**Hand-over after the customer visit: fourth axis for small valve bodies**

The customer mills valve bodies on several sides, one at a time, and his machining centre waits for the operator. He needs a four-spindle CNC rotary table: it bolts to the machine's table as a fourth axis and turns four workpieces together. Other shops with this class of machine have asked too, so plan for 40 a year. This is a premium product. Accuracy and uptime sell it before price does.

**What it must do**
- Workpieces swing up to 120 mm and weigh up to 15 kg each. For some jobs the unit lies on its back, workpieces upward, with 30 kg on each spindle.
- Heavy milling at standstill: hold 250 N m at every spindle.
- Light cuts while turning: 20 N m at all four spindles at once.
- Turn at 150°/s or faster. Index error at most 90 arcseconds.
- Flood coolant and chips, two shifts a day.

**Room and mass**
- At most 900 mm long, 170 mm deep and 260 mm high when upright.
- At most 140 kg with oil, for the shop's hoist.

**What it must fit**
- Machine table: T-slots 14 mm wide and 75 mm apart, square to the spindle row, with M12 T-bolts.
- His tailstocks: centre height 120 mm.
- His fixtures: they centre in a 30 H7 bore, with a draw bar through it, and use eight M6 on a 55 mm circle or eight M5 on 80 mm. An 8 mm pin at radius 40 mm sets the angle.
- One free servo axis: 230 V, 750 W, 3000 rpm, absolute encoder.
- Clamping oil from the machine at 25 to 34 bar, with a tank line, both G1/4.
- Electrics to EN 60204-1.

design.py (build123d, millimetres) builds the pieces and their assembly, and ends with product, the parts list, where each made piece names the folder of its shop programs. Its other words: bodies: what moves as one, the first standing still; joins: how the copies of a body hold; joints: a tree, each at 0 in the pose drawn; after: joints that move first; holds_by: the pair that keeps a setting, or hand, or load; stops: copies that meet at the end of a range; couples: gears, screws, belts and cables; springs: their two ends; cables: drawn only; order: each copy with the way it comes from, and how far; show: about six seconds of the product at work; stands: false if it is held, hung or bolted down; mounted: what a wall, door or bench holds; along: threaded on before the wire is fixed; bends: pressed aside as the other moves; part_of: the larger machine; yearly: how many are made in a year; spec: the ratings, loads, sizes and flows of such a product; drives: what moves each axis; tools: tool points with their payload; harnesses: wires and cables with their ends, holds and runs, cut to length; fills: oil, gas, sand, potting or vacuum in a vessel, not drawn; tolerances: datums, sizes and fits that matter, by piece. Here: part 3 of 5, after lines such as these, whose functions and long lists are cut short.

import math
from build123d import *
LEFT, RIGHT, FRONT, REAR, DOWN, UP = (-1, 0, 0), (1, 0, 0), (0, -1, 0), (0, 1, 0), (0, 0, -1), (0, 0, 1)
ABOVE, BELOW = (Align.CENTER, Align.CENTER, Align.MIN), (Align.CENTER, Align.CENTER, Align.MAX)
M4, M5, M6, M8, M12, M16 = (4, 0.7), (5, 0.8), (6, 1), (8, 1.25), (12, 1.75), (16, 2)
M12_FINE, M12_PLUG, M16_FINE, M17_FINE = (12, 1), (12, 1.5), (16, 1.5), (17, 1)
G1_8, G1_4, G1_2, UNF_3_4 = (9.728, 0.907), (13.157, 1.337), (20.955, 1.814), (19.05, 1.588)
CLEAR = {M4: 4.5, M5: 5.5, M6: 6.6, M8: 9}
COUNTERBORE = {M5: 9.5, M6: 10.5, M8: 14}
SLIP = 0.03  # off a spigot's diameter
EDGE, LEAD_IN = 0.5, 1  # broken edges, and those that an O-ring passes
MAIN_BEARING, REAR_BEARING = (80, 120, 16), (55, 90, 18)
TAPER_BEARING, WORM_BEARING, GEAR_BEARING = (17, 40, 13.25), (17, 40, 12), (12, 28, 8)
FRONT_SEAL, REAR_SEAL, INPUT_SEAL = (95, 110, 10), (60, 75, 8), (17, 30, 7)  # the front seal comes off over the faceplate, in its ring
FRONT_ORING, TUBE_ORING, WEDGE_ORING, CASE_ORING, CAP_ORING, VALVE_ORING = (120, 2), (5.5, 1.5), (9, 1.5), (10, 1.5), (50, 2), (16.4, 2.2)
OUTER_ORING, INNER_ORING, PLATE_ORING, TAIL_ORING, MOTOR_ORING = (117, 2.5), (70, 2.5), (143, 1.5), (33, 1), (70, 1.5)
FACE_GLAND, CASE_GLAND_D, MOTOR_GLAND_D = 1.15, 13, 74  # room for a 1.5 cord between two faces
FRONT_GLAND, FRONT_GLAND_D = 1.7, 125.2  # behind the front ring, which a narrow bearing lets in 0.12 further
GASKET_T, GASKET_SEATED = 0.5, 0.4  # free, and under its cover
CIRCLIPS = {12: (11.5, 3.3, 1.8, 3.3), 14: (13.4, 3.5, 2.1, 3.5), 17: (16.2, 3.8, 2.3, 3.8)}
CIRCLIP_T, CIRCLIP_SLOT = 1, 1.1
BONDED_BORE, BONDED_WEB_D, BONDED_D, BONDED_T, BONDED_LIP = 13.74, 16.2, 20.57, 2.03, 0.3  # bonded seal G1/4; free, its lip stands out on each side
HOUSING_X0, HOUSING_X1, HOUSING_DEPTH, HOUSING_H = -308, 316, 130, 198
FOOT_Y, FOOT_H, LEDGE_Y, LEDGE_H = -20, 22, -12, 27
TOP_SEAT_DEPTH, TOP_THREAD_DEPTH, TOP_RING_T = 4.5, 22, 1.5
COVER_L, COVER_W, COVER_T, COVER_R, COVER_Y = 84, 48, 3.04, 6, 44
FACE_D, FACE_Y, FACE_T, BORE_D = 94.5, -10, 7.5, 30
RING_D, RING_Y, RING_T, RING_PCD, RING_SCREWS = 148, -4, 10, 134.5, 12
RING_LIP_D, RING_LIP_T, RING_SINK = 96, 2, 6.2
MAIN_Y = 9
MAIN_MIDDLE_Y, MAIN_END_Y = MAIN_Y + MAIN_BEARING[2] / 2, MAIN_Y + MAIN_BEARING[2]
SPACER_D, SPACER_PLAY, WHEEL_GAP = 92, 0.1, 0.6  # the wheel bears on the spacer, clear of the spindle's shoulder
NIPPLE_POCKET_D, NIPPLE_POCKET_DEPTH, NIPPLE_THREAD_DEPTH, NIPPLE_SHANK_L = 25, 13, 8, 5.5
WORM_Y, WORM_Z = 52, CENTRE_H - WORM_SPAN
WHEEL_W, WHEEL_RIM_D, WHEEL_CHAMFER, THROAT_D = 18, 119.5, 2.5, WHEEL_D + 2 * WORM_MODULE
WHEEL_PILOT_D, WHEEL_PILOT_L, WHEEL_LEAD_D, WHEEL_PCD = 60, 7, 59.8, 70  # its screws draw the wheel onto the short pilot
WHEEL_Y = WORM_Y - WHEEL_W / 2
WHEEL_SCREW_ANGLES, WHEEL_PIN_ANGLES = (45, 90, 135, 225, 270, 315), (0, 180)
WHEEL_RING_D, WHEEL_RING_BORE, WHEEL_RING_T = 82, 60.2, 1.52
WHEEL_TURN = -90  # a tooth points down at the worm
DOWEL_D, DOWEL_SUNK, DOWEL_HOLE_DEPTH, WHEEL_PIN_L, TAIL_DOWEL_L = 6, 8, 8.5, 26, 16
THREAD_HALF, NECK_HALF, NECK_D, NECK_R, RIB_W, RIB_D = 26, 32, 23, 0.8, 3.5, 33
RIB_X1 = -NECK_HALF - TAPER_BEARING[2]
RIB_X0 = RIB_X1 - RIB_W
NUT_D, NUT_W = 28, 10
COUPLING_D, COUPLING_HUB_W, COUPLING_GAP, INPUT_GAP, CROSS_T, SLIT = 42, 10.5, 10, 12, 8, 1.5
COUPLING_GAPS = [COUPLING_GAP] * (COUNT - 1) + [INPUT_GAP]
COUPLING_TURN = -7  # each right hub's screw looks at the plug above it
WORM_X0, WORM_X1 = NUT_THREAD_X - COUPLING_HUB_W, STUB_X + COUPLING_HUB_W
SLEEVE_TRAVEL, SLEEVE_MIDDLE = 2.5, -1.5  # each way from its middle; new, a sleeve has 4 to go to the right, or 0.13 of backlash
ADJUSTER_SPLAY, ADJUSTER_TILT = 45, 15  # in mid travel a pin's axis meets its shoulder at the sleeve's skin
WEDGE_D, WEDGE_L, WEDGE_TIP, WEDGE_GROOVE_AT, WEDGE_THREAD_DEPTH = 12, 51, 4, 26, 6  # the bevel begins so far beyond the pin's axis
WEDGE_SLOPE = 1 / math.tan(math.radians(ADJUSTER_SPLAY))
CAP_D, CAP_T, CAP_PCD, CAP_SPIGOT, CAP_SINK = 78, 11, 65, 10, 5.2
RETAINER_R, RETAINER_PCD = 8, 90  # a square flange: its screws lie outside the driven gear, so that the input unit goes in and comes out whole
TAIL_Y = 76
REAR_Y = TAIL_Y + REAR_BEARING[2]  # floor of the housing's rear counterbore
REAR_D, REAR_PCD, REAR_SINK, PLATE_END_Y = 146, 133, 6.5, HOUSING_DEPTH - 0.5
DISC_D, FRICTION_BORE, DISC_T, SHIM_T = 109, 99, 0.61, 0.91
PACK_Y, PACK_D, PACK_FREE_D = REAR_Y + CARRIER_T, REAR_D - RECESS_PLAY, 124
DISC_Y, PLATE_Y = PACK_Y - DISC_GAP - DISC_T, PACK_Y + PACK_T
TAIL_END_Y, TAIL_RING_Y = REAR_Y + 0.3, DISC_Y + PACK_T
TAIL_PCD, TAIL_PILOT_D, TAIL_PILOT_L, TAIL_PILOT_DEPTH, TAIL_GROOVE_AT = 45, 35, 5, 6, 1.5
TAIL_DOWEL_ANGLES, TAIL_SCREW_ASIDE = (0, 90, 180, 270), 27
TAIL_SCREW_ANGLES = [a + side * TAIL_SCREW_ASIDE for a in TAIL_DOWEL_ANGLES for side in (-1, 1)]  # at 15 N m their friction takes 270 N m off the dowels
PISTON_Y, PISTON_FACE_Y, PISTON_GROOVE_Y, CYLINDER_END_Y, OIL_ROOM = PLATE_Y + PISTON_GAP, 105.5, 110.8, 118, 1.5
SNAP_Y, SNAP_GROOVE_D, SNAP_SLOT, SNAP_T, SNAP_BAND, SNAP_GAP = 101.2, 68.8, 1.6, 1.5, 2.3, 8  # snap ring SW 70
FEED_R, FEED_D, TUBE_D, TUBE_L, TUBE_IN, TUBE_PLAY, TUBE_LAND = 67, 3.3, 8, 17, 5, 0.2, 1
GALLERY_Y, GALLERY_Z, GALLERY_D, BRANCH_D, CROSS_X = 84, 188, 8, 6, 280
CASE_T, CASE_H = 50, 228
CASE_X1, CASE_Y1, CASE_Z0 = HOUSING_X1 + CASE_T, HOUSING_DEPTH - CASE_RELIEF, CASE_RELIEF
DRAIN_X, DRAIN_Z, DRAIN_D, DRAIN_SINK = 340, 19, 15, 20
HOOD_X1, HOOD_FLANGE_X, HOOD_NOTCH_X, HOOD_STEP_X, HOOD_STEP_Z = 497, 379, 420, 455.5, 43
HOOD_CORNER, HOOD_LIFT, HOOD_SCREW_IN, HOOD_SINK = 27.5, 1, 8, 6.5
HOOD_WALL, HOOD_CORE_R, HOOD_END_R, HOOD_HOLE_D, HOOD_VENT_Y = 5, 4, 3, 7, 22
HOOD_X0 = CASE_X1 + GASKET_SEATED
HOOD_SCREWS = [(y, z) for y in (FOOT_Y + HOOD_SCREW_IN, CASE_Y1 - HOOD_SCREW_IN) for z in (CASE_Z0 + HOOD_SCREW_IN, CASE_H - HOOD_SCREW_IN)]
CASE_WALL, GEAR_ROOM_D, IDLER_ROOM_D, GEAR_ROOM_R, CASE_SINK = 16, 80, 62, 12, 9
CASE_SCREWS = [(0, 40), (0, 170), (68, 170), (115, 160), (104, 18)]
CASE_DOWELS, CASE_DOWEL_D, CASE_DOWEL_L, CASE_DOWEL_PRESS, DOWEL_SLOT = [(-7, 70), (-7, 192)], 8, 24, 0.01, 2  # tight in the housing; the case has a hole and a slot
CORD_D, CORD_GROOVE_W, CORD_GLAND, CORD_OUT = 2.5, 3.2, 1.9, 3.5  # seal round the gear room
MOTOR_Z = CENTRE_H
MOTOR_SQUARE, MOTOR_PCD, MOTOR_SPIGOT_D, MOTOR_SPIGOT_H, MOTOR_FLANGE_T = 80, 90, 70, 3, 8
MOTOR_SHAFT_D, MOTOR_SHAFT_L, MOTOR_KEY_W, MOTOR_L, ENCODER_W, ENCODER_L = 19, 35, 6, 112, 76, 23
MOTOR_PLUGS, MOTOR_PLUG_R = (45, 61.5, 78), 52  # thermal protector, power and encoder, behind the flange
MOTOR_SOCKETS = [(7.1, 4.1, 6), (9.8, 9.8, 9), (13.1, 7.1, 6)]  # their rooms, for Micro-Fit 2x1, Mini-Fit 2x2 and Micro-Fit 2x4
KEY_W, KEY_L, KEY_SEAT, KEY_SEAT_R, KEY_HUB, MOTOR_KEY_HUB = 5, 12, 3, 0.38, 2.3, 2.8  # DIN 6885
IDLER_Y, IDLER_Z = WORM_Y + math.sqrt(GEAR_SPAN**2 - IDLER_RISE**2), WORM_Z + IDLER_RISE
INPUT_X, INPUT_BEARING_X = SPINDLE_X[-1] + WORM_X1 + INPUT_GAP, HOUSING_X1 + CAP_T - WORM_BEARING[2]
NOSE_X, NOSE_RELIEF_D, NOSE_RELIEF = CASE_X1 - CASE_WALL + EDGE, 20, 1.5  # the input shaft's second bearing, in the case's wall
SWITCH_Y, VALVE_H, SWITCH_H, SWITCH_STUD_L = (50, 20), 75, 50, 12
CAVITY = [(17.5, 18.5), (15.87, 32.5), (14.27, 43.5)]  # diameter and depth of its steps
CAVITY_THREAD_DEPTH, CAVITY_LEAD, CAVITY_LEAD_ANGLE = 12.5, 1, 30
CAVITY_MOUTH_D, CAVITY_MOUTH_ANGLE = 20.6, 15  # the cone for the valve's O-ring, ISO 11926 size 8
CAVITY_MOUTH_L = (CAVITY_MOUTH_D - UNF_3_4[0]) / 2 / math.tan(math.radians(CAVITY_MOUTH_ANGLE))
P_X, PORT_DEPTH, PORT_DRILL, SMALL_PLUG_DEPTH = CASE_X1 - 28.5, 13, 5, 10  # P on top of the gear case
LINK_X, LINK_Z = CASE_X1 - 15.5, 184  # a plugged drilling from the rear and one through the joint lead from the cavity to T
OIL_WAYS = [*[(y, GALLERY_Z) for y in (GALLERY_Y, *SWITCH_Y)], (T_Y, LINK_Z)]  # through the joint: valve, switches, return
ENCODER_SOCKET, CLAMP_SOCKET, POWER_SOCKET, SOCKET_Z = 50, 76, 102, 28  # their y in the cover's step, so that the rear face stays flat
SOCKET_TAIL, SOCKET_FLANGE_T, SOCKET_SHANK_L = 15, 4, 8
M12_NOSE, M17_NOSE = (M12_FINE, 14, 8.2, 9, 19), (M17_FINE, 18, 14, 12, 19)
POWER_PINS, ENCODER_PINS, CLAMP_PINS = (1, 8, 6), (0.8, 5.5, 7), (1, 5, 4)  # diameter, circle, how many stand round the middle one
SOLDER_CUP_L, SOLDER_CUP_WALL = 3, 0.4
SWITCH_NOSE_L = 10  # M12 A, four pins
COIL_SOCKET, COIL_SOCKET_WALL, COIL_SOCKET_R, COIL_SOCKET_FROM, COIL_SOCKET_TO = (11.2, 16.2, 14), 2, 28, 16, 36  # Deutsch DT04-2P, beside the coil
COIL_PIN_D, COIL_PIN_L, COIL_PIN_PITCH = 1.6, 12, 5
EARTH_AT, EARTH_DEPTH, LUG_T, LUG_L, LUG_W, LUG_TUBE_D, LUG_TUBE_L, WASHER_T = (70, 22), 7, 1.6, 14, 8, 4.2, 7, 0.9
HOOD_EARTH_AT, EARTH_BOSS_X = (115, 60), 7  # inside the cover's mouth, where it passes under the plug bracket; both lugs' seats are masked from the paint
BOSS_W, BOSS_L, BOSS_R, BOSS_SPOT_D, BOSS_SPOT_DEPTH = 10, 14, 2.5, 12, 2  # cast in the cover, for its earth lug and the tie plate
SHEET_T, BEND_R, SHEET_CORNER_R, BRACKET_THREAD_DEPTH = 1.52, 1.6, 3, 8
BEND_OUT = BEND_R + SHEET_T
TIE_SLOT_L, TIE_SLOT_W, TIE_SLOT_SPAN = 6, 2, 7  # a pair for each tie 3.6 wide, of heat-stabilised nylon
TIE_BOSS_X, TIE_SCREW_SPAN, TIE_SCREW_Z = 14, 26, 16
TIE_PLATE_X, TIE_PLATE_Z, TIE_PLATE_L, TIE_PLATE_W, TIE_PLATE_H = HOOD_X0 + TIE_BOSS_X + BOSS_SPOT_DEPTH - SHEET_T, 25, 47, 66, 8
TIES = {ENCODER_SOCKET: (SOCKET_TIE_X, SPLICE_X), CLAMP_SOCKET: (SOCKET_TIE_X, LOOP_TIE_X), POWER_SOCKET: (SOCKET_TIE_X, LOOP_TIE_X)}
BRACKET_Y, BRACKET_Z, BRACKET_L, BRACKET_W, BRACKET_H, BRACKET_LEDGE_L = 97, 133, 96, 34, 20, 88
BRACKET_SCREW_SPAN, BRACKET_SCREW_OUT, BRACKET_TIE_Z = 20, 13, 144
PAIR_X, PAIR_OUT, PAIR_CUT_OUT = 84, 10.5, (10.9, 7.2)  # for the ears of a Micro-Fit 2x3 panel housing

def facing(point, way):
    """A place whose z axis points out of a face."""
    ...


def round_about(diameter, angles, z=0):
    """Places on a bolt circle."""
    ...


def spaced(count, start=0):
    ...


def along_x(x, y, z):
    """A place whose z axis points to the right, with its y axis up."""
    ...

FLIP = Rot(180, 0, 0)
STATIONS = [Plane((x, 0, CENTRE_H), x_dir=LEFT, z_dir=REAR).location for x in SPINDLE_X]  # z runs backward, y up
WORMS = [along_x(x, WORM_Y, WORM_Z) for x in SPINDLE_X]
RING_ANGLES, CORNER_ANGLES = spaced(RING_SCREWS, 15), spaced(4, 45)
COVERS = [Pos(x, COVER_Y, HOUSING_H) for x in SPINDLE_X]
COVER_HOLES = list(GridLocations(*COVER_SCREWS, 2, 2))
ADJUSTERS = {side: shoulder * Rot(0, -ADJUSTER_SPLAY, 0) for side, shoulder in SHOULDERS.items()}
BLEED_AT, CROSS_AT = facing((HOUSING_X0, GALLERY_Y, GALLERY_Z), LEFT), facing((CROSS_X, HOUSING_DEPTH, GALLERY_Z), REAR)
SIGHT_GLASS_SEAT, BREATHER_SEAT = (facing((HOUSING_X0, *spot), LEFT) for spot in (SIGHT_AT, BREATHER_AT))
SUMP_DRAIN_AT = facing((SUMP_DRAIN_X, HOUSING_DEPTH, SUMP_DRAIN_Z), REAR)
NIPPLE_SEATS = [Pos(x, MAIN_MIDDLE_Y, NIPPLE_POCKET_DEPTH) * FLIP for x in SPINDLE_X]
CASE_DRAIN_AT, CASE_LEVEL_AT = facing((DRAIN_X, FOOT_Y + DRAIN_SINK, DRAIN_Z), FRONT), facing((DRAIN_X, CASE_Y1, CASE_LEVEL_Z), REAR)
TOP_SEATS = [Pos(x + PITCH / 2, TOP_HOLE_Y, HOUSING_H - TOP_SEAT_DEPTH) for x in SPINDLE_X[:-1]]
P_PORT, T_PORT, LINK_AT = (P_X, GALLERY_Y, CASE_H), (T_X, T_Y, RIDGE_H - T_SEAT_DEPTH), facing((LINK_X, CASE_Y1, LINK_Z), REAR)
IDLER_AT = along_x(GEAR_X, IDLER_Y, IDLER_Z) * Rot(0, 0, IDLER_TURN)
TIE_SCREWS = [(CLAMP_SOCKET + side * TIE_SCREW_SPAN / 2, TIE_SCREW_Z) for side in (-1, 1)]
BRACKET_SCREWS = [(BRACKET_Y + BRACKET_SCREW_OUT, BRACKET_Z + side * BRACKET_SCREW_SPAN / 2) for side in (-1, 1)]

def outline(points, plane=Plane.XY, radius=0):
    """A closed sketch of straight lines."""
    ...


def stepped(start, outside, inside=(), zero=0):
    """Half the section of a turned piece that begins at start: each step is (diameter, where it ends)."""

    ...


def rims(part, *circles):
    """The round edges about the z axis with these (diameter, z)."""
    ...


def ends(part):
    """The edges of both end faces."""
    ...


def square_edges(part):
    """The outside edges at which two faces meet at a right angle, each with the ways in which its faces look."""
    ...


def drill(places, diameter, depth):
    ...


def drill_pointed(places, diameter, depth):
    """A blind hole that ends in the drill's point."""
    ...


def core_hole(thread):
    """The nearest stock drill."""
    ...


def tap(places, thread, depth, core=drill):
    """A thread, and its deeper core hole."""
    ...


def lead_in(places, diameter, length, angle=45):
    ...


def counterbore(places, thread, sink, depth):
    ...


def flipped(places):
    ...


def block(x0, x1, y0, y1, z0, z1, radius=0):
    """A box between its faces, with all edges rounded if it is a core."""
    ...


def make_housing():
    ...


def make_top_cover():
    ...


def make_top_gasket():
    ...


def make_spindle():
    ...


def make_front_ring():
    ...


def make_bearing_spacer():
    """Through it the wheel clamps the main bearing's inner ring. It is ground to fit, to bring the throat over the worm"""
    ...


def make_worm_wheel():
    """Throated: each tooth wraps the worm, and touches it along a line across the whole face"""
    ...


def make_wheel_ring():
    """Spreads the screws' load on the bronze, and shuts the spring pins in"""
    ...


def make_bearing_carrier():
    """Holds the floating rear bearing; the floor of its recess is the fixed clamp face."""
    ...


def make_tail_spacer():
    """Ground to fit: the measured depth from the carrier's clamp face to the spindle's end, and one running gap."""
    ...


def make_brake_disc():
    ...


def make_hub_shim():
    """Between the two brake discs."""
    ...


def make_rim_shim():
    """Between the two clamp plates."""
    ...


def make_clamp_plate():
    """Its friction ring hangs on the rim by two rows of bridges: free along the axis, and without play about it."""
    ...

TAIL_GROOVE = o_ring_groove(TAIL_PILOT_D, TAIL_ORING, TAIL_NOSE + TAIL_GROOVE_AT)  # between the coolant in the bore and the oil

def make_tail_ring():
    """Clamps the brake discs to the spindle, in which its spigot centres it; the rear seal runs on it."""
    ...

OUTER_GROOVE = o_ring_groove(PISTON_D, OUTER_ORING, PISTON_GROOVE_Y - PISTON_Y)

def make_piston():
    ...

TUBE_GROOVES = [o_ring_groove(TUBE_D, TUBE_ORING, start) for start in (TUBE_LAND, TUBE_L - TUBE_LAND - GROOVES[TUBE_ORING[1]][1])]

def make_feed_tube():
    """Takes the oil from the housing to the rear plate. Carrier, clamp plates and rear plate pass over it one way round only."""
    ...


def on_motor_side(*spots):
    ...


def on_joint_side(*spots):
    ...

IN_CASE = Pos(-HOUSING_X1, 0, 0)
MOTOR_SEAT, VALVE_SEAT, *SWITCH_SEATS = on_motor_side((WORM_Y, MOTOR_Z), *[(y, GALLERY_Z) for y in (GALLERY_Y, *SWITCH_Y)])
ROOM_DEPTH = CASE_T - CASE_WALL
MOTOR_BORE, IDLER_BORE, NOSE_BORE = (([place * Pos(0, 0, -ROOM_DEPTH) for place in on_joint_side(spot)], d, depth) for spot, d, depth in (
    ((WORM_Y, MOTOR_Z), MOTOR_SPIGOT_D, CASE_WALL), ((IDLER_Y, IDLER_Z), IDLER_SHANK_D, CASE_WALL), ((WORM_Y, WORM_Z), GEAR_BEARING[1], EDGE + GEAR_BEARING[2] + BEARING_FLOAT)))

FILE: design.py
MOTOR_THREADS = ([MOTOR_SEAT * p for p in round_about(MOTOR_PCD, CORNER_ANGLES)], M6, 11.5)  # blind, so that no oil reaches the motor
CASE_OIL_WAYS = (on_joint_side(*OIL_WAYS), BRANCH_D, LINK_X - HOUSING_X1 + 4)
P_MOUTH, LINK_MOUTH = IN_CASE * facing(P_PORT, UP), IN_CASE * LINK_AT
P_DRILLING, LINK_DRILLING = ([P_MOUTH], BRANCH_D, CASE_H - GALLERY_Z), ([LINK_MOUTH], PORT_DRILL, CASE_Y1 - GALLERY_Y)
CASE_DOWEL_HOLES = (on_joint_side(*CASE_DOWELS), CASE_DOWEL_D, CASE_DOWEL_L / 2 + 1)
HOOD_THREADS, EARTH_THREAD = (on_motor_side(*HOOD_SCREWS), M6, 12), (on_motor_side(EARTH_AT), M4, EARTH_DEPTH)
BRACKET_THREADS = (on_motor_side(*BRACKET_SCREWS), M4, BRACKET_THREAD_DEPTH)
DRAIN_THREAD_DEPTH, LEVEL_DRILL_DEPTH = 16, 45  # from the drain and level plugs into the gear room


def gear_room(margin=0, plane=Plane.YZ):
    """The outline round the three gears and the retainer's flange, or a margin outside it"""
    with BuildSketch(plane) as room:
        with Locations((WORM_Y, (WORM_Z + MOTOR_Z) / 2)):
            slot = SlotCenterToCenter(MOTOR_Z - WORM_Z, GEAR_ROOM_D + 2 * margin, rotation=90)
        with Locations((WORM_Y, WORM_Z)):
            RectangleRounded(GEAR_ROOM_D + 2 * margin, GEAR_ROOM_D + 2 * margin, RETAINER_R + (GEAR_ROOM_D - CAP_D) / 2 + margin)
        with Locations((IDLER_Y, IDLER_Z)):
            Circle(IDLER_ROOM_D / 2 + margin)
        waists = [v for v in room.vertices() if abs(math.dist((v.X, v.Y), (IDLER_Y, IDLER_Z)) - IDLER_ROOM_D / 2 - margin) + slot.distance_to(v) < 0.01]
        fillet(waists, GEAR_ROOM_R - margin)
    return room.sketch


def make_gear_case():
    """Gear room, motor seat and valve block in one piece."""
    drain, level_plug = IN_CASE * CASE_DRAIN_AT, IN_CASE * CASE_LEVEL_AT
    groove = gear_room(CORD_OUT + CORD_GROOVE_W / 2) - gear_room(CORD_OUT - CORD_GROOVE_W / 2)
    with BuildPart() as case:
        add(block(0, CASE_T, FOOT_Y, CASE_Y1, CASE_Z0, CASE_H))
        chamfer(case.edges(), EDGE)
        extrude(gear_room(), ROOM_DEPTH, dir=RIGHT, mode=Mode.SUBTRACT)
        extrude(groove, CORD_GLAND, dir=RIGHT, mode=Mode.SUBTRACT)

        # All three gear centres lie in this wall: servo 80 input with its O-ring, idler pin, input shaft's bearing
        for bore in (MOTOR_BORE, IDLER_BORE, NOSE_BORE):
            drill(*bore)
        drill(NOSE_BORE[0], NOSE_RELIEF_D, NOSE_BORE[2] + NOSE_RELIEF)
        lead_in(*NOSE_BORE[:2], EDGE)
        drill([MOTOR_SEAT], MOTOR_GLAND_D, FACE_GLAND)
        tap(*MOTOR_THREADS)

        # Screws and dowels
        counterbore(on_motor_side(*CASE_SCREWS), M8, CASE_SINK, CASE_T)
        drill(*CASE_DOWEL_HOLES)
        with BuildSketch(Plane.YZ):
            with Locations(CASE_DOWELS[1]):
                SlotCenterToCenter(DOWEL_SLOT, CASE_DOWEL_D, rotation=90)
        extrude(amount=CASE_DOWEL_HOLES[2], mode=Mode.SUBTRACT)
        tap(*HOOD_THREADS)
        tap(*EARTH_THREAD)
        tap(*BRACKET_THREADS)

        # Valve cavity, and switch ports whose faces stay bare for the bonded seals
        for diameter, depth in CAVITY:
            drill([VALVE_SEAT], diameter, depth)
        for (_, depth), (diameter, _) in zip(CAVITY, CAVITY[1:]):
            lead_in([VALVE_SEAT * Pos(0, 0, -depth)], diameter, CAVITY_LEAD, CAVITY_LEAD_ANGLE)
        drill([VALVE_SEAT], UNF_3_4[0], CAVITY_THREAD_DEPTH)
        lead_in([VALVE_SEAT], UNF_3_4[0], CAVITY_MOUTH_L, CAVITY_MOUTH_ANGLE)
        drill_pointed(*CASE_OIL_WAYS)
        drill(CASE_OIL_WAYS[0], CASE_GLAND_D, FACE_GLAND)
        tap(SWITCH_SEATS, G1_4, PORT_DEPTH)

        # Port P, G1/4, on top
        tap([P_MOUTH], G1_4, PORT_DEPTH)
        tap([LINK_MOUTH], G1_8, SMALL_PLUG_DEPTH)
        for holes in (P_DRILLING, LINK_DRILLING):
            drill(*holes)

        # Drain in front, level plug behind
        drill([drain * FLIP], DRAIN_D, DRAIN_SINK)
        drill([drain], G1_4[0], DRAIN_THREAD_DEPTH)
        drill([level_plug], core_hole(G1_4), LEVEL_DRILL_DEPTH)
        drill([level_plug], G1_4[0], PORT_DEPTH)
        for mouths, diameter in (([P_MOUTH, level_plug], G1_4[0]), ([LINK_MOUTH], G1_8[0]), ([drain * Pos(0, 0, DRAIN_SINK)], DRAIN_D)):
            lead_in(mouths, diameter, EDGE)
    return case.part


def hood_opening(plane):
    """The cover's inside where all four corners are drawn in."""
    y0, y1, z0, z1 = FOOT_Y + HOOD_WALL, CASE_Y1 - HOOD_WALL, CASE_Z0 + HOOD_WALL, CASE_H - HOOD_WALL
    c = HOOD_CORNER - HOOD_WALL * (2 - math.sqrt(2))
    floor = [(y0 + c - HOOD_LIFT, z0 + HOOD_LIFT), (y1 - c + HOOD_LIFT, z0 + HOOD_LIFT)]
    return outline(floor + [(y1, z0 + c), (y1, z1 - c), (y1 - c, z1), (y0 + c, z1), (y0, z1 - c), (y0, z0 + c)], plane, HOOD_CORE_R)

# From the motor cover's face on the gasket
HOOD_FLANGE, HOOD_NOTCH, HOOD_STEP, HOOD_L = (x - HOOD_X0 for x in (HOOD_FLANGE_X, HOOD_NOTCH_X, HOOD_STEP_X, HOOD_X1))
# The corner recesses for the screws: y and z of the corner, the ways inward, where the recess ends
HOOD_RECESSES = [(y, z, inward, upward, end) for y, inward in ((FOOT_Y, 1), (CASE_Y1, -1)) for z, upward, end in ((CASE_Z0, 1, HOOD_STEP), (CASE_H, -1, HOOD_NOTCH))]
SOCKET_SEATS = [along_x(HOOD_STEP, y, SOCKET_Z) for y in (POWER_SOCKET, ENCODER_SOCKET, CLAMP_SOCKET)]
HOOD_VENT = Pos((HOOD_STEP + HOOD_L) / 2, HOOD_VENT_Y, HOOD_STEP_Z) * FLIP  # the cover is sealed, and breathes through a membrane under its step
HOOD_EARTH_SPOT = ([along_x(EARTH_BOSS_X, *HOOD_EARTH_AT) * FLIP], BOSS_SPOT_D, BOSS_SPOT_DEPTH)
TIE_PLATE_SPOTS = ([along_x(TIE_BOSS_X, *spot) * FLIP for spot in TIE_SCREWS], BOSS_SPOT_D, BOSS_SPOT_DEPTH)
HOOD_EARTH_SEAT, *TIE_PLATE_SEATS = (spot * Pos(0, 0, -BOSS_SPOT_DEPTH) for spot in HOOD_EARTH_SPOT[0] + TIE_PLATE_SPOTS[0])
EARTH_LUGS = [along_x(CASE_X1, *EARTH_AT) * Rot(0, 0, 180), Pos(HOOD_X0, 0, 0) * HOOD_EARTH_SEAT * Rot(0, 0, 90)]  # their tubes point to the front, and down


def hood_room(start=0):
    """The cover's cored inside"""
    with BuildPart() as room:
        extrude(hood_opening(Plane.YZ.offset(start)), HOOD_STEP - HOOD_WALL - start, dir=RIGHT)
        fillet(room.edges().group_by(Axis.X)[-1], HOOD_END_R)
        add(block(HOOD_NOTCH + HOOD_WALL, HOOD_L - HOOD_WALL, FOOT_Y + HOOD_WALL, CASE_Y1 - HOOD_WALL, HOOD_STEP_Z + HOOD_WALL, CASE_H - HOOD_WALL, HOOD_CORE_R))
        with BuildSketch(Plane.YZ.offset(EARTH_BOSS_X)):
            with Locations((CASE_Y1, HOOD_EARTH_AT[1])):
                SlotCenterToCenter(2 * (CASE_Y1 - HOOD_EARTH_AT[0]), BOSS_W)
        extrude(amount=BOSS_L, mode=Mode.SUBTRACT)
        fillet(room.edges(Select.LAST).group_by(Axis.Y)[-1], BOSS_R)
        with BuildSketch(Plane.YZ.offset(TIE_BOSS_X)):
            with Locations(*[(y, CASE_Z0) for y, _ in TIE_SCREWS]):
                SlotCenterToCenter(2 * (TIE_SCREW_Z - CASE_Z0), BOSS_W, rotation=90)
        extrude(amount=BOSS_L, mode=Mode.SUBTRACT)
        fillet(room.edges(Select.LAST).group_by(Axis.Z)[0], BOSS_R)
    return room.part


def make_motor_cover():
    with BuildPart() as cover:
        add(block(0, HOOD_L, FOOT_Y, CASE_Y1, CASE_Z0, CASE_H))
        add(block(HOOD_STEP, HOOD_L, FOOT_Y, CASE_Y1, CASE_Z0, HOOD_STEP_Z), mode=Mode.SUBTRACT)
        add(block(HOOD_FLANGE, HOOD_STEP, FOOT_Y, CASE_Y1, CASE_Z0, CASE_Z0 + HOOD_LIFT), mode=Mode.SUBTRACT)
        for y, z, inward, upward, end in HOOD_RECESSES:
            corner = outline([(y, z), (y + inward * HOOD_CORNER, z), (y, z + upward * HOOD_CORNER)], Plane.YZ.offset(HOOD_FLANGE))
            extrude(corner, end - HOOD_FLANGE, dir=RIGHT, mode=Mode.SUBTRACT)
        chamfer(list(square_edges(cover.part)), EDGE)
        add(hood_room(), mode=Mode.SUBTRACT)
        seats = [along_x(HOOD_FLANGE, y, z) for y, z in HOOD_SCREWS]
        drill(seats, HOOD_HOLE_D, HOOD_FLANGE)
        drill(seats, COUNTERBORE[M6], HOOD_SINK)
        drill(SOCKET_SEATS, M16_FINE[0], HOOD_WALL)
        drill([HOOD_VENT], G1_4[0], HOOD_WALL)
        drill(*HOOD_EARTH_SPOT)
        drill(*TIE_PLATE_SPOTS)
        tap([HOOD_EARTH_SEAT], M4, EARTH_DEPTH)
        tap(TIE_PLATE_SEATS, M4, BRACKET_THREAD_DEPTH)
    return cover.part


def make_motor_gasket():
    with BuildPart() as gasket:
        add(block(FOOT_Y + EDGE, CASE_Y1 - EDGE, CASE_Z0 + EDGE, CASE_H - EDGE, 0, GASKET_T))
        extrude(hood_opening(Plane.XY), GASKET_T, dir=UP, mode=Mode.SUBTRACT)
        drill([Pos(y, z, GASKET_T) for y, z in HOOD_SCREWS], CLEAR[M6], GASKET_T)
    return gasket.part


# ---------------------------------------------------------------- what holds the wiring


def leg(reach, width):
    """The flat beyond a bend, along x from the outside of the other leg."""
    with BuildSketch() as flat:
        with Locations((BEND_OUT, 0)):
            Rectangle(reach - BEND_OUT, width, align=(Align.MIN, Align.CENTER))
        fillet(flat.vertices().group_by(Axis.X)[-1], SHEET_CORNER_R)
    return flat.sketch


def tie_slots(places):
    """On both sides of a loom that runs along each place's x axis."""
    with Locations(*places), GridLocations(0, TIE_SLOT_SPAN, 1, 2):
        SlotOverall(TIE_SLOT_L, TIE_SLOT_W, mode=Mode.SUBTRACT)


def folded(base, flanges):
    """A sheet with flanges folded square upward; each is (place of its outside corner, with x toward the base; width; sketch)."""
    with BuildPart() as sheet:
        extrude(base, SHEET_T, dir=UP)
        for corner, width, flange in flanges:
            with BuildSketch(Plane(corner * Pos(BEND_OUT, 0, BEND_OUT) * Plane.XZ.location)):
                Circle(BEND_OUT)
                Circle(BEND_R, mode=Mode.SUBTRACT)
                Rectangle(BEND_OUT, BEND_OUT, align=Align.MAX, mode=Mode.INTERSECT)
            extrude(amount=width / 2, both=True)
            extrude(corner * Rot(0, -90, 0) * flange, SHEET_T, dir=Plane(corner).x_dir)
    return sheet.part


def tie_plate_faces():
    """The shelf, and the foot, whose lobes sit in the spot faces of the cover's bosses."""
    with BuildSketch() as shelf:
        add(leg(TIE_PLATE_L, TIE_PLATE_W))
        tie_slots([Pos(x - TIE_PLATE_X, CLAMP_SOCKET - y) for y, row in TIES.items() for x in row])
    with BuildSketch() as foot:
        add(leg(TIE_PLATE_H, TIE_PLATE_W))
        with Locations((TIE_PLATE_Z - TIE_SCREW_Z, 0)), GridLocations(0, TIE_SCREW_SPAN, 1, 2):
            Circle(BOSS_SPOT_D / 2 - EDGE)
            Circle(CLEAR[M4] / 2, mode=Mode.SUBTRACT)
    return shelf.sketch, [(Location(), TIE_PLATE_W, foot.sketch)]


def make_tie_plate():
    """Takes the pull of the three looms off the sockets' solder cups, and keeps them apart."""
    return folded(*tie_plate_faces())


def plug_bracket_faces():
    """The web, the foot, and the ledge that stiffens the web and takes the plug pair."""
    ledge_x = BRACKET_L - BRACKET_LEDGE_L / 2
    with BuildSketch() as web:
        with Locations((BEND_OUT, 0)):
            Rectangle(BRACKET_L - BEND_OUT, BRACKET_W, align=(Align.MIN, Align.CENTER))
        fillet(web.vertices().group_by(Axis.X)[-1].sort_by(Axis.Y)[0], SHEET_CORNER_R)
        tie_slots([Pos(PAIR_X, BRACKET_Z - BRACKET_TIE_Z) * Rot(0, 0, 90)])
    with BuildSketch() as foot:
        add(leg(BRACKET_H, BRACKET_W))
        with Locations((BRACKET_SCREW_OUT, 0)), GridLocations(0, BRACKET_SCREW_SPAN, 1, 2):
            Circle(CLEAR[M4] / 2, mode=Mode.SUBTRACT)
    with BuildSketch() as ledge:
        add(leg(BRACKET_H, BRACKET_LEDGE_L))
        with Locations((PAIR_OUT, PAIR_X - ledge_x)):
            Rectangle(*PAIR_CUT_OUT, rotation=90, mode=Mode.SUBTRACT)
    return web.sketch, [(Location(), BRACKET_W, foot.sketch), (Pos(ledge_x, BRACKET_W / 2 + BEND_OUT) * Rot(0, 0, -90), BRACKET_LEDGE_L, ledge.sketch)]


def make_plug_bracket():
    """Carries the cables of valve and switches, and their plug to the cover, clear of the warm motor."""
    return folded(*plug_bracket_faces())


# ---------------------------------------------------------------- bought parts


def hexagon(across_flats, z, turn=0):
    with BuildSketch(Plane.XY.offset(z)) as sketch:
        RegularPolygon(across_flats / 2, 6, major_radius=False, rotation=turn)
    return sketch.sketch


def make_cap_screw(thread, length):
    """ISO 4762"""
    d = thread[0]
    head_d, key = {M4: (7, 3), M5: (8.5, 4), M6: (10, 5), M8: (13, 6)}[thread]
    with BuildPart() as screw:
        revolve(stepped(-length, [(d, 0), (head_d, d)]), Axis.Z)
        chamfer(ends(screw), d / 10)
        extrude(hexagon(key, d), -0.55 * d, mode=Mode.SUBTRACT)
    return screw.part


def make_button_screw(thread, length, key):
    """ISO 7380"""
    d = thread[0]
    crown, rim = (0.38 * d, 0.55 * d), (0.95 * d, 0.08 * d)
    with BuildPart() as screw:
        with BuildSketch(Plane.XZ):
            with BuildLine():
                Polyline(crown, (0, crown[1]), (0, -length), (0.38 * d, -length), (d / 2, 0.12 * d - length), (d / 2, 0), (rim[0], 0), rim)
                RadiusArc(rim, crown, -1.1 * d)
            make_face()
        revolve(axis=Axis.Z)
        extrude(hexagon(key, crown[1]), -0.4 * d, mode=Mode.SUBTRACT)
    return screw.part


def make_set_screw(thread, length, key, tip_d, slope=1):
    """ISO 4026 and ISO 4027 set screws, DIN 906 plugs"""
    r = thread[0] / 2
    with BuildPart() as screw:
        revolve(outline([(0, 0), (0, -length), (tip_d / 2, -length), (r, slope * (r - tip_d / 2) - length), (r, 0)], Plane.XZ), Axis.Z)
        extrude(hexagon(key, 0), -0.4 * length, mode=Mode.SUBTRACT)
    return screw.part


def make_dowel(diameter, length):
    """ISO 8734, m6"""
    with BuildPart() as dowel:
        Cylinder((diameter + 0.01) / 2, length, align=ABOVE)
        chamfer(ends(dowel), 0.6)
    return dowel.part


def make_spring_pin(diameter, length):
    """ISO 8752, as it sits in its hole; the slot lies in the line of the load."""
    wall = 0.2 * diameter
    with BuildPart() as pin:
        Cylinder(diameter / 2, length, align=BELOW)
        chamfer(ends(pin), wall / 2)
        drill([Location()], diameter - 2 * wall, length)
        add(block(-0.3 * wall, 0.3 * wall, -diameter, 0, -length, 0), mode=Mode.SUBTRACT)
    return pin.part


def make_spring_washer():
    """DIN 127 B for M4, pressed flat"""
    with BuildPart() as washer:
        add(make_plain_ring(4.6, 7.6, WASHER_T))
        with Locations(Pos(3, 0, WASHER_T / 2) * Rot(30, 0, 0)):
            Box(3, 0.3, 4 * WASHER_T, mode=Mode.SUBTRACT)
    return washer.part


def make_parallel_key():
    with BuildPart() as key:
        with BuildSketch():
            SlotOverall(KEY_L, KEY_W)
        extrude(amount=KEY_W)
        chamfer(ends(key), 0.3)
    return key.part


def make_circlip(shaft_d):
    groove_d, lug, band, gap = CIRCLIPS[shaft_d]
    with BuildPart() as clip:
        with BuildSketch():
            with Locations((0, 0.2 * band)):
                Circle(groove_d / 2 + 0.8 * band)
            Rectangle(gap + 2 * lug, groove_d, align=(Align.CENTER, Align.MAX))
            Circle(groove_d / 2 + lug, mode=Mode.INTERSECT)
            Circle(groove_d / 2, mode=Mode.SUBTRACT)
            Rectangle(gap, groove_d, align=(Align.CENTER, Align.MAX), mode=Mode.SUBTRACT)
            across = (gap + lug) / 2
            with Locations(*[(side * across, -math.sqrt((groove_d + lug) ** 2 / 4 - across**2)) for side in (-1, 1)]):
                Circle(0.85, mode=Mode.SUBTRACT)  # for the pliers
        extrude(amount=CIRCLIP_T)
    return clip.part


def make_snap_ring():
    with BuildPart() as ring:
        add(make_plain_ring(SNAP_GROOVE_D, SNAP_GROOVE_D + 2 * SNAP_BAND, SNAP_T))
        add(block(-SNAP_GAP / 2, SNAP_GAP / 2, -SNAP_GROOVE_D, 0, 0, SNAP_T), mode=Mode.SUBTRACT)
    return ring.part


def make_o_ring(bore, cord):
    with BuildPart() as ring:
        Torus((bore + cord) / 2, cord / 2)
    return ring.part


def make_gear_room_seal():
    """A ring of round cord, as it lies in its groove."""
    path = gear_room(CORD_OUT, Plane.XY).wire()
    with BuildPart() as seal:
        with BuildSketch(Plane(path @ 0, z_dir=path % 0)):
            Circle(CORD_D / 2)
        sweep(path=path)
    return seal.part


def make_plain_ring(bore, outside, width):
    with BuildPart() as ring:
        Cylinder(outside / 2, width, align=ABOVE)
        Hole(bore / 2)
    return ring.part


def ball_row(bore, outside):
    """Diameter of the inner ring's shoulder, radius of the balls' track, radius of a ball."""
    return bore + 0.32 * (outside - bore), (bore + outside) / 4, 0.14 * (outside - bore)


def make_ball_inner(bore, outside, width):
    shoulder_d, track_r, ball_r = ball_row(bore, outside)
    with BuildPart() as ring:
        add(make_plain_ring(bore, shoulder_d, width))
        chamfer(rims(ring, (bore, 0), (bore, width)), {12: 0.3, 17: 0.6, 55: 1.1}[bore])
        with Locations((0, 0, width / 2)):
            Torus(track_r, ball_r + 0.04, mode=Mode.SUBTRACT)
    return ring.part


def make_ball_outer(bore, outside, width):
    shoulder_d, track_r, ball_r = ball_row(bore, outside)
    with BuildPart() as ring:
        Cylinder(outside / 2, width, align=ABOVE)
        chamfer(ends(ring), 0.3)
        Hole(shoulder_d / 2 + 0.2)
        with Locations((0, 0, width / 2)):
            Torus(track_r, ball_r)
    return ring.part


def make_main_bearing_ring(outer):
    (bore, outside, width), track_r, roller = MAIN_BEARING, 49.5, 4.3
    r, edge_r = (track_r + 0.25, outside / 2) if outer else (track_r, bore / 2)
    with BuildPart() as ring:
        revolve(outline([(edge_r, 0), (r, 0), (r, width / 2 - roller), (r + roller, width / 2), (r, width / 2 + roller), (r, width), (edge_r, width)], Plane.XZ), Axis.Z)
        chamfer(rims(ring, (2 * edge_r, 0), (2 * edge_r, width)), 0.8)
        if outer:  # its lubricating groove, and two holes to the rollers
            revolve(stepped(width / 2 - 1.5, [(outside, width / 2 + 1.5)], [(outside - 1.6, width / 2 + 1.5)]), Axis.Z, mode=Mode.SUBTRACT)
            drill([p * Rot(0, 90, 0) for p in round_about(outside, spaced(2, 45), width / 2)], 2, edge_r - track_r)
    return ring.part


def taper_race_r(z):
    """Bearing 30203: the outer raceway, from the cup's back."""
    return 15.45 + z * math.tan(math.radians(13.1))


def make_taper_cup():
    with BuildPart() as cup:
        Cylinder(TAPER_BEARING[1] / 2, 11, align=ABOVE)
        fillet(cup.edges().group_by(Axis.Z)[0], 1)
        Cone(taper_race_r(0), taper_race_r(11), 11, align=ABOVE, mode=Mode.SUBTRACT)
    return cup.part


def make_taper_cone():
    bore, _, width = TAPER_BEARING
    points = [(bore / 2, 1.25), (11.6, 1.25), (11.6, 2.5), (taper_race_r(2.5) - 0.04, 2.5), (taper_race_r(10.5) - 0.04, 10.5), (14.1, 11.3), (14.1, width), (bore / 2, width)]
    with BuildPart() as cone:
        revolve(outline(points, Plane.XZ), Axis.Z)
        fillet(rims(cone, (bore, width)), 1)
    return cone.part


def make_lock_nut():
    with BuildPart() as nut:
        Cylinder(NUT_D / 2, NUT_W, align=ABOVE)
        chamfer(nut.edges().group_by(Axis.Z)[0], 2.5)
        Hole(M17_FINE[0] / 2)
        with PolarLocations(NUT_D / 2, 3, 60):
            Box(4, 4, NUT_W, align=ABOVE, mode=Mode.SUBTRACT)
        drill([p * Rot(0, 90, 0) for p in round_about(NUT_D, spaced(3), 6)], M5[0], 1)  # locking screws, a little sunk
    return nut.part


def make_lip_seal(bore, outside, width, wiper=True):
    """The air side lies on z = 0; there a second lip wipes coolant and chips off."""
    case = [(0.93, 0), (1, 0.1), (1, 0.9), (0.93, 1), (0.76, 1), (0.72, 0.95), (0.72, 0.28)]
    lip = [(0.3, 0.28), (0.25, 0.42), (0.3, 0.56), (0.3, 0.76), (0.36, 0.8), (0.36, 0.88), (0.3, 0.95), (0.23, 0.95), (0, 0.72), (0.205, 0.28), *[(0.16, 0.22), (0, 0.1)] * wiper, (0.22, 0)]
    with BuildPart() as seal:
        revolve(outline([(bore / 2 + a * (outside - bore) / 2, b * width) for a, b in case] + [(bore / 2 + a * width, b * width) for a, b in lip], Plane.XZ), Axis.Z)
        with Locations((0, 0, 0.66 * width)):
            Torus(bore / 2 + 0.34 * width, 0.07 * width)  # garter spring
    return seal.part


def make_top_plug():
    """DIN 908 M12 x 1.5"""
    with BuildPart() as plug:
        revolve(stepped(-12, [(M12_PLUG[0], 0), (17, 3)]), Axis.Z)
        chamfer(ends(plug), EDGE)
        extrude(hexagon(6, 3), -7, mode=Mode.SUBTRACT)
    return plug.part


def make_grease_nipple():
    """DIN 71412 A, M6; a ball shuts its head."""
    head = [(0, 3), (3, 3), (2.45, 4.4), (2.45, 5.8), (3.25, 6.8), (3.25, 7.9), (1.6, 10.5), (0, 10.5)]
    with BuildPart() as nipple:
        Cylinder(M6[0] / 2, NIPPLE_SHANK_L, align=BELOW)
        chamfer(nipple.edges().group_by(Axis.Z)[0], 0.6)
        extrude(hexagon(7, 0, turn=30), 3)
        revolve(outline(head, Plane.XZ), Axis.Z)
        drill([Pos(0, 0, 3)], 2.5, 3 + NIPPLE_SHANK_L)
        drill([Pos(0, 0, 10.5)], 2, 0.5)
        with Locations((0, 0, 9.6)):
            Sphere(0.9)
    return nipple.part


def make_bonded_seal_lip():
    """The rubber inside a bonded seal's steel ring, as it is before it is tightened."""
    r, web_r = BONDED_BORE / 2, BONDED_WEB_D / 2
    side = [(r, 0.3 * BONDED_T), (r + (web_r - r) / 4, -BONDED_LIP), ((r + web_r) / 2, -BONDED_LIP), (web_r, 0)]
    with BuildPart() as lip:
        revolve(outline(side + [(x, BONDED_T - z) for x, z in side[::-1]], Plane.XZ), Axis.Z)
    return lip.part


def make_sight_glass():
    """Hollow behind its pane."""
    with BuildPart() as glass:
        revolve(stepped(-11, [(G1_2[0], 0), (27, 2)]), Axis.Z)
        chamfer(ends(glass), EDGE)
        extrude(hexagon(22, 2), 5)
        drill([Pos(0, 0, 4)], 15, 15)
    return glass.part


def make_breather():
    """Air passes a membrane under its cap; oil and coolant don't."""
    with BuildPart() as breather:
        revolve(stepped(-9, [(G1_4[0], 0), (15, 9)]), Axis.Z)
        chamfer(ends(breather), EDGE)
        extrude(hexagon(17, 0), 5)
        drill([Pos(0, 0, -9) * FLIP], 7, 17)
        drill([p * Rot(0, 90, 0) for p in round_about(15, spaced(4), 6.8)], 2, 7.5)
    return breather.part


def make_motor_case():
    with BuildPart() as motor:
        Box(MOTOR_SQUARE, MOTOR_SQUARE, MOTOR_L - ENCODER_L, align=BELOW)
        chamfer(motor.edges().filter_by(Axis.Z), 4.8)
        drill(round_about(MOTOR_PCD, CORNER_ANGLES), CLEAR[M6], MOTOR_FLANGE_T)
        with Locations(*round_about(MOTOR_PCD + 14, CORNER_ANGLES, -MOTOR_FLANGE_T)):
            Cylinder(13.5, MOTOR_L, align=BELOW, mode=Mode.SUBTRACT)  # room for the screws
        with Locations((0, 0, ENCODER_L - MOTOR_L)):
            Cylinder(ENCODER_W / 2, ENCODER_L, align=BELOW)
        Cylinder(MOTOR_SPIGOT_D / 2, MOTOR_SPIGOT_H, align=ABOVE)
        with Locations(*[(0, MOTOR_SQUARE / 2, -behind) for behind in MOTOR_PLUGS]):
            Box(24, 2 * MOTOR_PLUG_R - MOTOR_SQUARE, 15)
        for behind, room in zip(MOTOR_PLUGS, MOTOR_SOCKETS):
            with Locations(Plane((0, MOTOR_PLUG_R, -behind), x_dir=RIGHT, z_dir=REAR)):
                Box(*room, align=BELOW, mode=Mode.SUBTRACT)
        drill([Pos(0, 0, MOTOR_SPIGOT_H)], MOTOR_SHAFT_D + 0.2, MOTOR_SPIGOT_H + 0.8 * MOTOR_L)
    return motor.part


def make_motor_shaft():
    with BuildPart() as shaft:
        revolve(stepped(-0.75 * MOTOR_L, [(MOTOR_SHAFT_D, MOTOR_SHAFT_L)]), Axis.Z)
        chamfer(ends(shaft), 0.8)
        add(block(-MOTOR_KEY_W / 2, MOTOR_KEY_W / 2, 0, MOTOR_SHAFT_D / 2 + 2.5, 10, 31))
        chamfer(shaft.edges().filter_by(Axis.Z).group_by(Axis.Y)[-1], 0.3)
        drill([Pos(0, 0, MOTOR_SHAFT_L)], M6[0], 24)
    return shaft.part


def make_clamp_valve():
    """Its nose opens to the gallery, the lower waist to P, the upper one to T. With the coil dead, P feeds the gallery and the clamps shut. The coil is turned to the rear before its nut is tightened."""
    cage = [(CAVITY[2][0] - SLIP, -34), (11, -25), (CAVITY[1][0] - SLIP, -19), (13, -11), (UNF_3_4[0], -3), (16.6, 0)]
    half_x, half_y = (size / 2 + COIL_SOCKET_WALL for size in COIL_SOCKET[:2])
    with BuildPart() as valve:
        revolve(stepped(-41, cage + [(13, 12), (38, VALVE_H - 12), (19, VALVE_H)]), Axis.Z)
        extrude(hexagon(22.2, 0), 10)
        drill([Pos(0, 0, -41) * FLIP], BRANCH_D, 6)
        add(block(0, COIL_SOCKET_R + half_x, -half_y, half_y, COIL_SOCKET_FROM, COIL_SOCKET_TO, COIL_SOCKET_WALL / 2))
        with Locations((COIL_SOCKET_R, 0, COIL_SOCKET_TO)):
            Box(*COIL_SOCKET, align=BELOW, mode=Mode.SUBTRACT)
            with Locations((0, 0, -COIL_SOCKET[2])), GridLocations(COIL_PIN_PITCH, 0, 2, 1):
                Cylinder(COIL_PIN_D / 2, COIL_PIN_L, align=ABOVE)
    return valve.part


def contacts(pins, z, middle=True):
    """A round connector's contacts in the order of their numbers: the key lies between the first two, and the middle one is the last."""
    _, circle, count = pins
    return [*round_about(circle, spaced(count, -180 / count), z), *[Pos(0, 0, z)] * middle]


def pin_cup(height, nose, pins, middle=True):
    """The face of a round connector: its cup, pins and key."""
    (cup_d, cup_depth), pin_d = nose[2:4], pins[0]
    floor = height - cup_depth
    drill([Pos(0, 0, height)], cup_d, cup_depth)
    with Locations(*contacts(pins, floor, middle)):
        Cylinder(pin_d / 2, 0.7 * cup_depth, align=ABOVE)
    with Locations((cup_d / 2, 0, floor)):
        Cylinder(0.07 * cup_d, cup_depth - LEAD_IN, align=ABOVE)


def make_pressure_switch():
    with BuildPart() as switch:
        revolve(stepped(-SWITCH_STUD_L, [(G1_4[0], 0), (21, SWITCH_H - SWITCH_NOSE_L), (M12_FINE[0], SWITCH_H)]), Axis.Z)
        extrude(hexagon(22, 0), 14)
        pin_cup(SWITCH_H, M12_NOSE, CLAMP_PINS, middle=False)
    return switch.part


def make_socket(thread, nose, pins):
    """Screws into the cover's wall. It has the pins, so that the live contacts lie shrouded in the machine's cable."""
    (nose_d, _), height, *_, across_flats = nose
    with BuildPart() as socket:
        revolve(stepped(SOLDER_CUP_L - SOCKET_TAIL, [(thread[0] - 4, -SOCKET_SHANK_L), (thread[0], 0), (nose_d, height)]), Axis.Z)
        chamfer(ends(socket), EDGE)
        extrude(hexagon(across_flats, 0), SOCKET_FLANGE_T)
        pin_cup(height, nose, pins)
        with Locations(*contacts(pins, -SOCKET_TAIL)):
            Cylinder(pins[0] / 2 + SOLDER_CUP_WALL, SOLDER_CUP_L, align=ABOVE)
    return socket.part


def make_earth_lug():
    with BuildPart() as lug:
        with BuildSketch():
            Circle(LUG_W / 2)
            with Locations((LUG_W / 4, 0)):
                Rectangle(LUG_W / 2 + 0.2, LUG_W)
            Circle(4.3 / 2, mode=Mode.SUBTRACT)
        extrude(amount=LUG_T)
        with BuildSketch(Plane.YZ.offset(LUG_W / 2)):  # the flat palm opens into the tube
            with Locations((0, LUG_T / 2)):
                RectangleRounded(LUG_W, LUG_T, 0.2 * LUG_T)
        with BuildSketch(Plane.YZ.offset(LUG_L - LUG_TUBE_L)):
            with Locations((0, LUG_TUBE_D / 2)):
                RectangleRounded(LUG_TUBE_D, LUG_TUBE_D, LUG_TUBE_D / 2 - 0.02)
        loft()
        mouth = facing((LUG_L, 0, LUG_TUBE_D / 2), RIGHT)
        with Locations(mouth):
            Cylinder(LUG_TUBE_D / 2, LUG_TUBE_L, align=BELOW)
        drill([mouth], 2.6, LUG_TUBE_L)
        drill([Pos(LUG_L - LUG_TUBE_L + 1.3, 0, LUG_TUBE_D)], 1.6, LUG_TUBE_D / 2)  # to see that the wire is home
    return lug.part


if __name__ == "__main__":

    def each_station(piece, *places):
        return [station * place * piece for station in STATIONS for place in places]

    def each_worm(piece, *places):
        return [worm * place * piece for worm in WORMS for place in places]

    def each(piece, places):
        return [place * piece for place in places]

    def at(z):
        return Pos(0, 0, z)

    def in_groove(groove):
        return at((groove[1] + groove[2]) / 2)

    def wedge_tip(side):
        return side * SLEEVE_MIDDLE / math.sin(math.radians(ADJUSTER_SPLAY)) - WEDGE_TIP * WEDGE_SLOPE

    worm_bearings = [worm * at(NECK_HALF) for worm in WORMS] + [along_x(INPUT_BEARING_X, WORM_Y, WORM_Z)]
    gear_bearings = [IDLER_AT, IDLER_AT * at(GEAR_BEARING[2]), along_x(NOSE_X, WORM_Y, WORM_Z)]
    tapers = (at(RIB_X0) * FLIP, at(RIB_X1))
    wedges = [place * at(wedge_tip(side)) for side, place in ADJUSTERS.items()]
    couplings = [(worm * at(WORM_X1) * Rot(0, 0, COUPLING_TURN), gap) for worm, gap in zip(WORMS, COUPLING_GAPS)]
    hubs = [place * hub for place, gap in couplings for hub in (at(-COUPLING_HUB_W), at(gap + COUPLING_HUB_W) * Rot(0, 0, 90) * FLIP)]
    tube = Pos(0, FEED_R, REAR_Y - TUBE_IN)
    hood, valve = Pos(HOOD_X0, 0, 0), along_x(CASE_X1, GALLERY_Y, GALLERY_Z)
    switches = [along_x(CASE_X1, y, GALLERY_Z) for y in SWITCH_Y]
    bracket_seats = [along_x(CASE_X1, *spot) for spot in BRACKET_SCREWS] + [hood * seat for seat in TIE_PLATE_SEATS]

    assembly = Compound(children=[
        Location() * make_housing(),  # Housing-1
        *each(make_top_gasket(), COVERS),  # Top gasket
        *each(make_top_cover(), [cover * at(GASKET_SEATED) for cover in COVERS]),  # Top cover
        *each(make_button_screw(M5, 12, 3), [cover * hole * at(GASKET_SEATED + COVER_T) for cover in COVERS for hole in COVER_HOLES]),  # Top cover screw
        *each(make_set_screw(G1_8, 8, 5, 8.6), [place * at(-0.5) for place in (BLEED_AT, CROSS_AT, LINK_AT)]),  # Small plug
        *each(make_set_screw(G1_4, 10, 7, 11.5), [place * at(-0.5) for place in (SUMP_DRAIN_AT, CASE_DRAIN_AT, CASE_LEVEL_AT)]),  # Oil plug
        *each(make_grease_nipple(), NIPPLE_SEATS),  # Grease nipple
        *each(make_plain_ring(12.2, 15.5, TOP_RING_T), TOP_SEATS),  # Sealing ring
        *each(make_top_plug(), [seat * at(TOP_RING_T) for seat in TOP_SEATS]),  # Top plug
        SIGHT_GLASS_SEAT * make_plain_ring(21, 27, 1.5),  # Sight glass washer-1
        SIGHT_GLASS_SEAT * at(1.25) * make_sight_glass(),  # Sight glass-1
        *each(make_breather(), [BREATHER_SEAT, hood * HOOD_VENT]),  # Breather

        *each_station(make_spindle(), at(FACE_Y)),  # Spindle
        *each_station(make_front_ring(), at(RING_Y)),  # Front ring
        *each_station(make_cap_screw(M6, 14), *flipped(round_about(RING_PCD, RING_ANGLES, RING_Y + RING_SINK))),  # Ring screw

        *each_station(make_lip_seal(*FRONT_SEAL), at(RING_Y + RING_LIP_T)),  # Front seal
        *each_station(make_o_ring(*FRONT_ORING), at(RING_Y + RING_T + FRONT_GLAND / 2)),  # Front O-ring
        *each_station(make_main_bearing_ring(outer=True), at(MAIN_Y)),  # Main bearing outer ring
        *each_station(make_main_bearing_ring(outer=False), at(MAIN_Y)),  # Main bearing inner ring
        *each_station(make_bearing_spacer(), at(MAIN_END_Y)),  # Bearing spacer
        *each_station(make_worm_wheel(), at(WHEEL_Y) * Rot(0, 0, WHEEL_TURN)),  # Worm wheel
        *each_station(make_wheel_ring(), at(WHEEL_Y + WHEEL_W) * Rot(0, 0, WHEEL_TURN)),  # Wheel ring
        *each_station(make_cap_screw(M6, 30), *round_about(WHEEL_PCD, [a + WHEEL_TURN for a in WHEEL_SCREW_ANGLES], WHEEL_Y + WHEEL_W + WHEEL_RING_T)),  # Wheel screw
        *each_station(make_spring_pin(DOWEL_D, WHEEL_PIN_L), *round_about(WHEEL_PCD, [a + WHEEL_TURN for a in WHEEL_PIN_ANGLES], WHEEL_Y - WHEEL_GAP - DOWEL_SUNK + WHEEL_PIN_L)),  # Wheel pin
        *each_station(make_ball_outer(*REAR_BEARING), at(TAIL_Y)),  # Rear bearing outer ring
        *each_station(make_ball_inner(*REAR_BEARING), at(TAIL_Y)),  # Rear bearing inner ring

        *each_station(make_feed_tube(), tube),  # Feed tube
        *each_station(make_o_ring(*TUBE_ORING), *[tube * in_groove(groove) for groove in TUBE_GROOVES]),  # Tube O-ring
        *each_station(make_bearing_carrier(), at(REAR_Y)),  # Bearing carrier
        *each_station(make_tail_spacer(), at(TAIL_END_Y)),  # Tail spacer
        *each_station(make_brake_disc(), at(DISC_Y), at(TAIL_RING_Y - DISC_T)),  # Brake disc
        *each_station(make_hub_shim(), at(DISC_Y + DISC_T)),  # Hub shim
        *each_station(make_clamp_plate(), at(PACK_Y), at(PLATE_Y - DISC_T)),  # Clamp plate
        *each_station(make_rim_shim(), at(PACK_Y + DISC_T)),  # Rim shim
        *each_station(make_tail_ring(), at(TAIL_RING_Y)),  # Tail ring
        *each_station(make_o_ring(*TAIL_ORING), at(TAIL_RING_Y) * in_groove(TAIL_GROOVE)),  # Tail O-ring
        *each_station(make_cap_screw(M6, 40), *round_about(TAIL_PCD, TAIL_SCREW_ANGLES, PLATE_END_Y - REAR_SINK)),  # Tail screw
        *each_station(make_dowel(DOWEL_D, TAIL_DOWEL_L), *round_about(TAIL_PCD, TAIL_DOWEL_ANGLES, TAIL_END_Y - DOWEL_SUNK)),  # Tail dowel
        *each_station(make_piston(), at(PISTON_Y)),  # Piston
        *each_station(make_o_ring(*OUTER_ORING), at(PISTON_Y) * in_groove(OUTER_GROOVE)),  # Piston outer O-ring
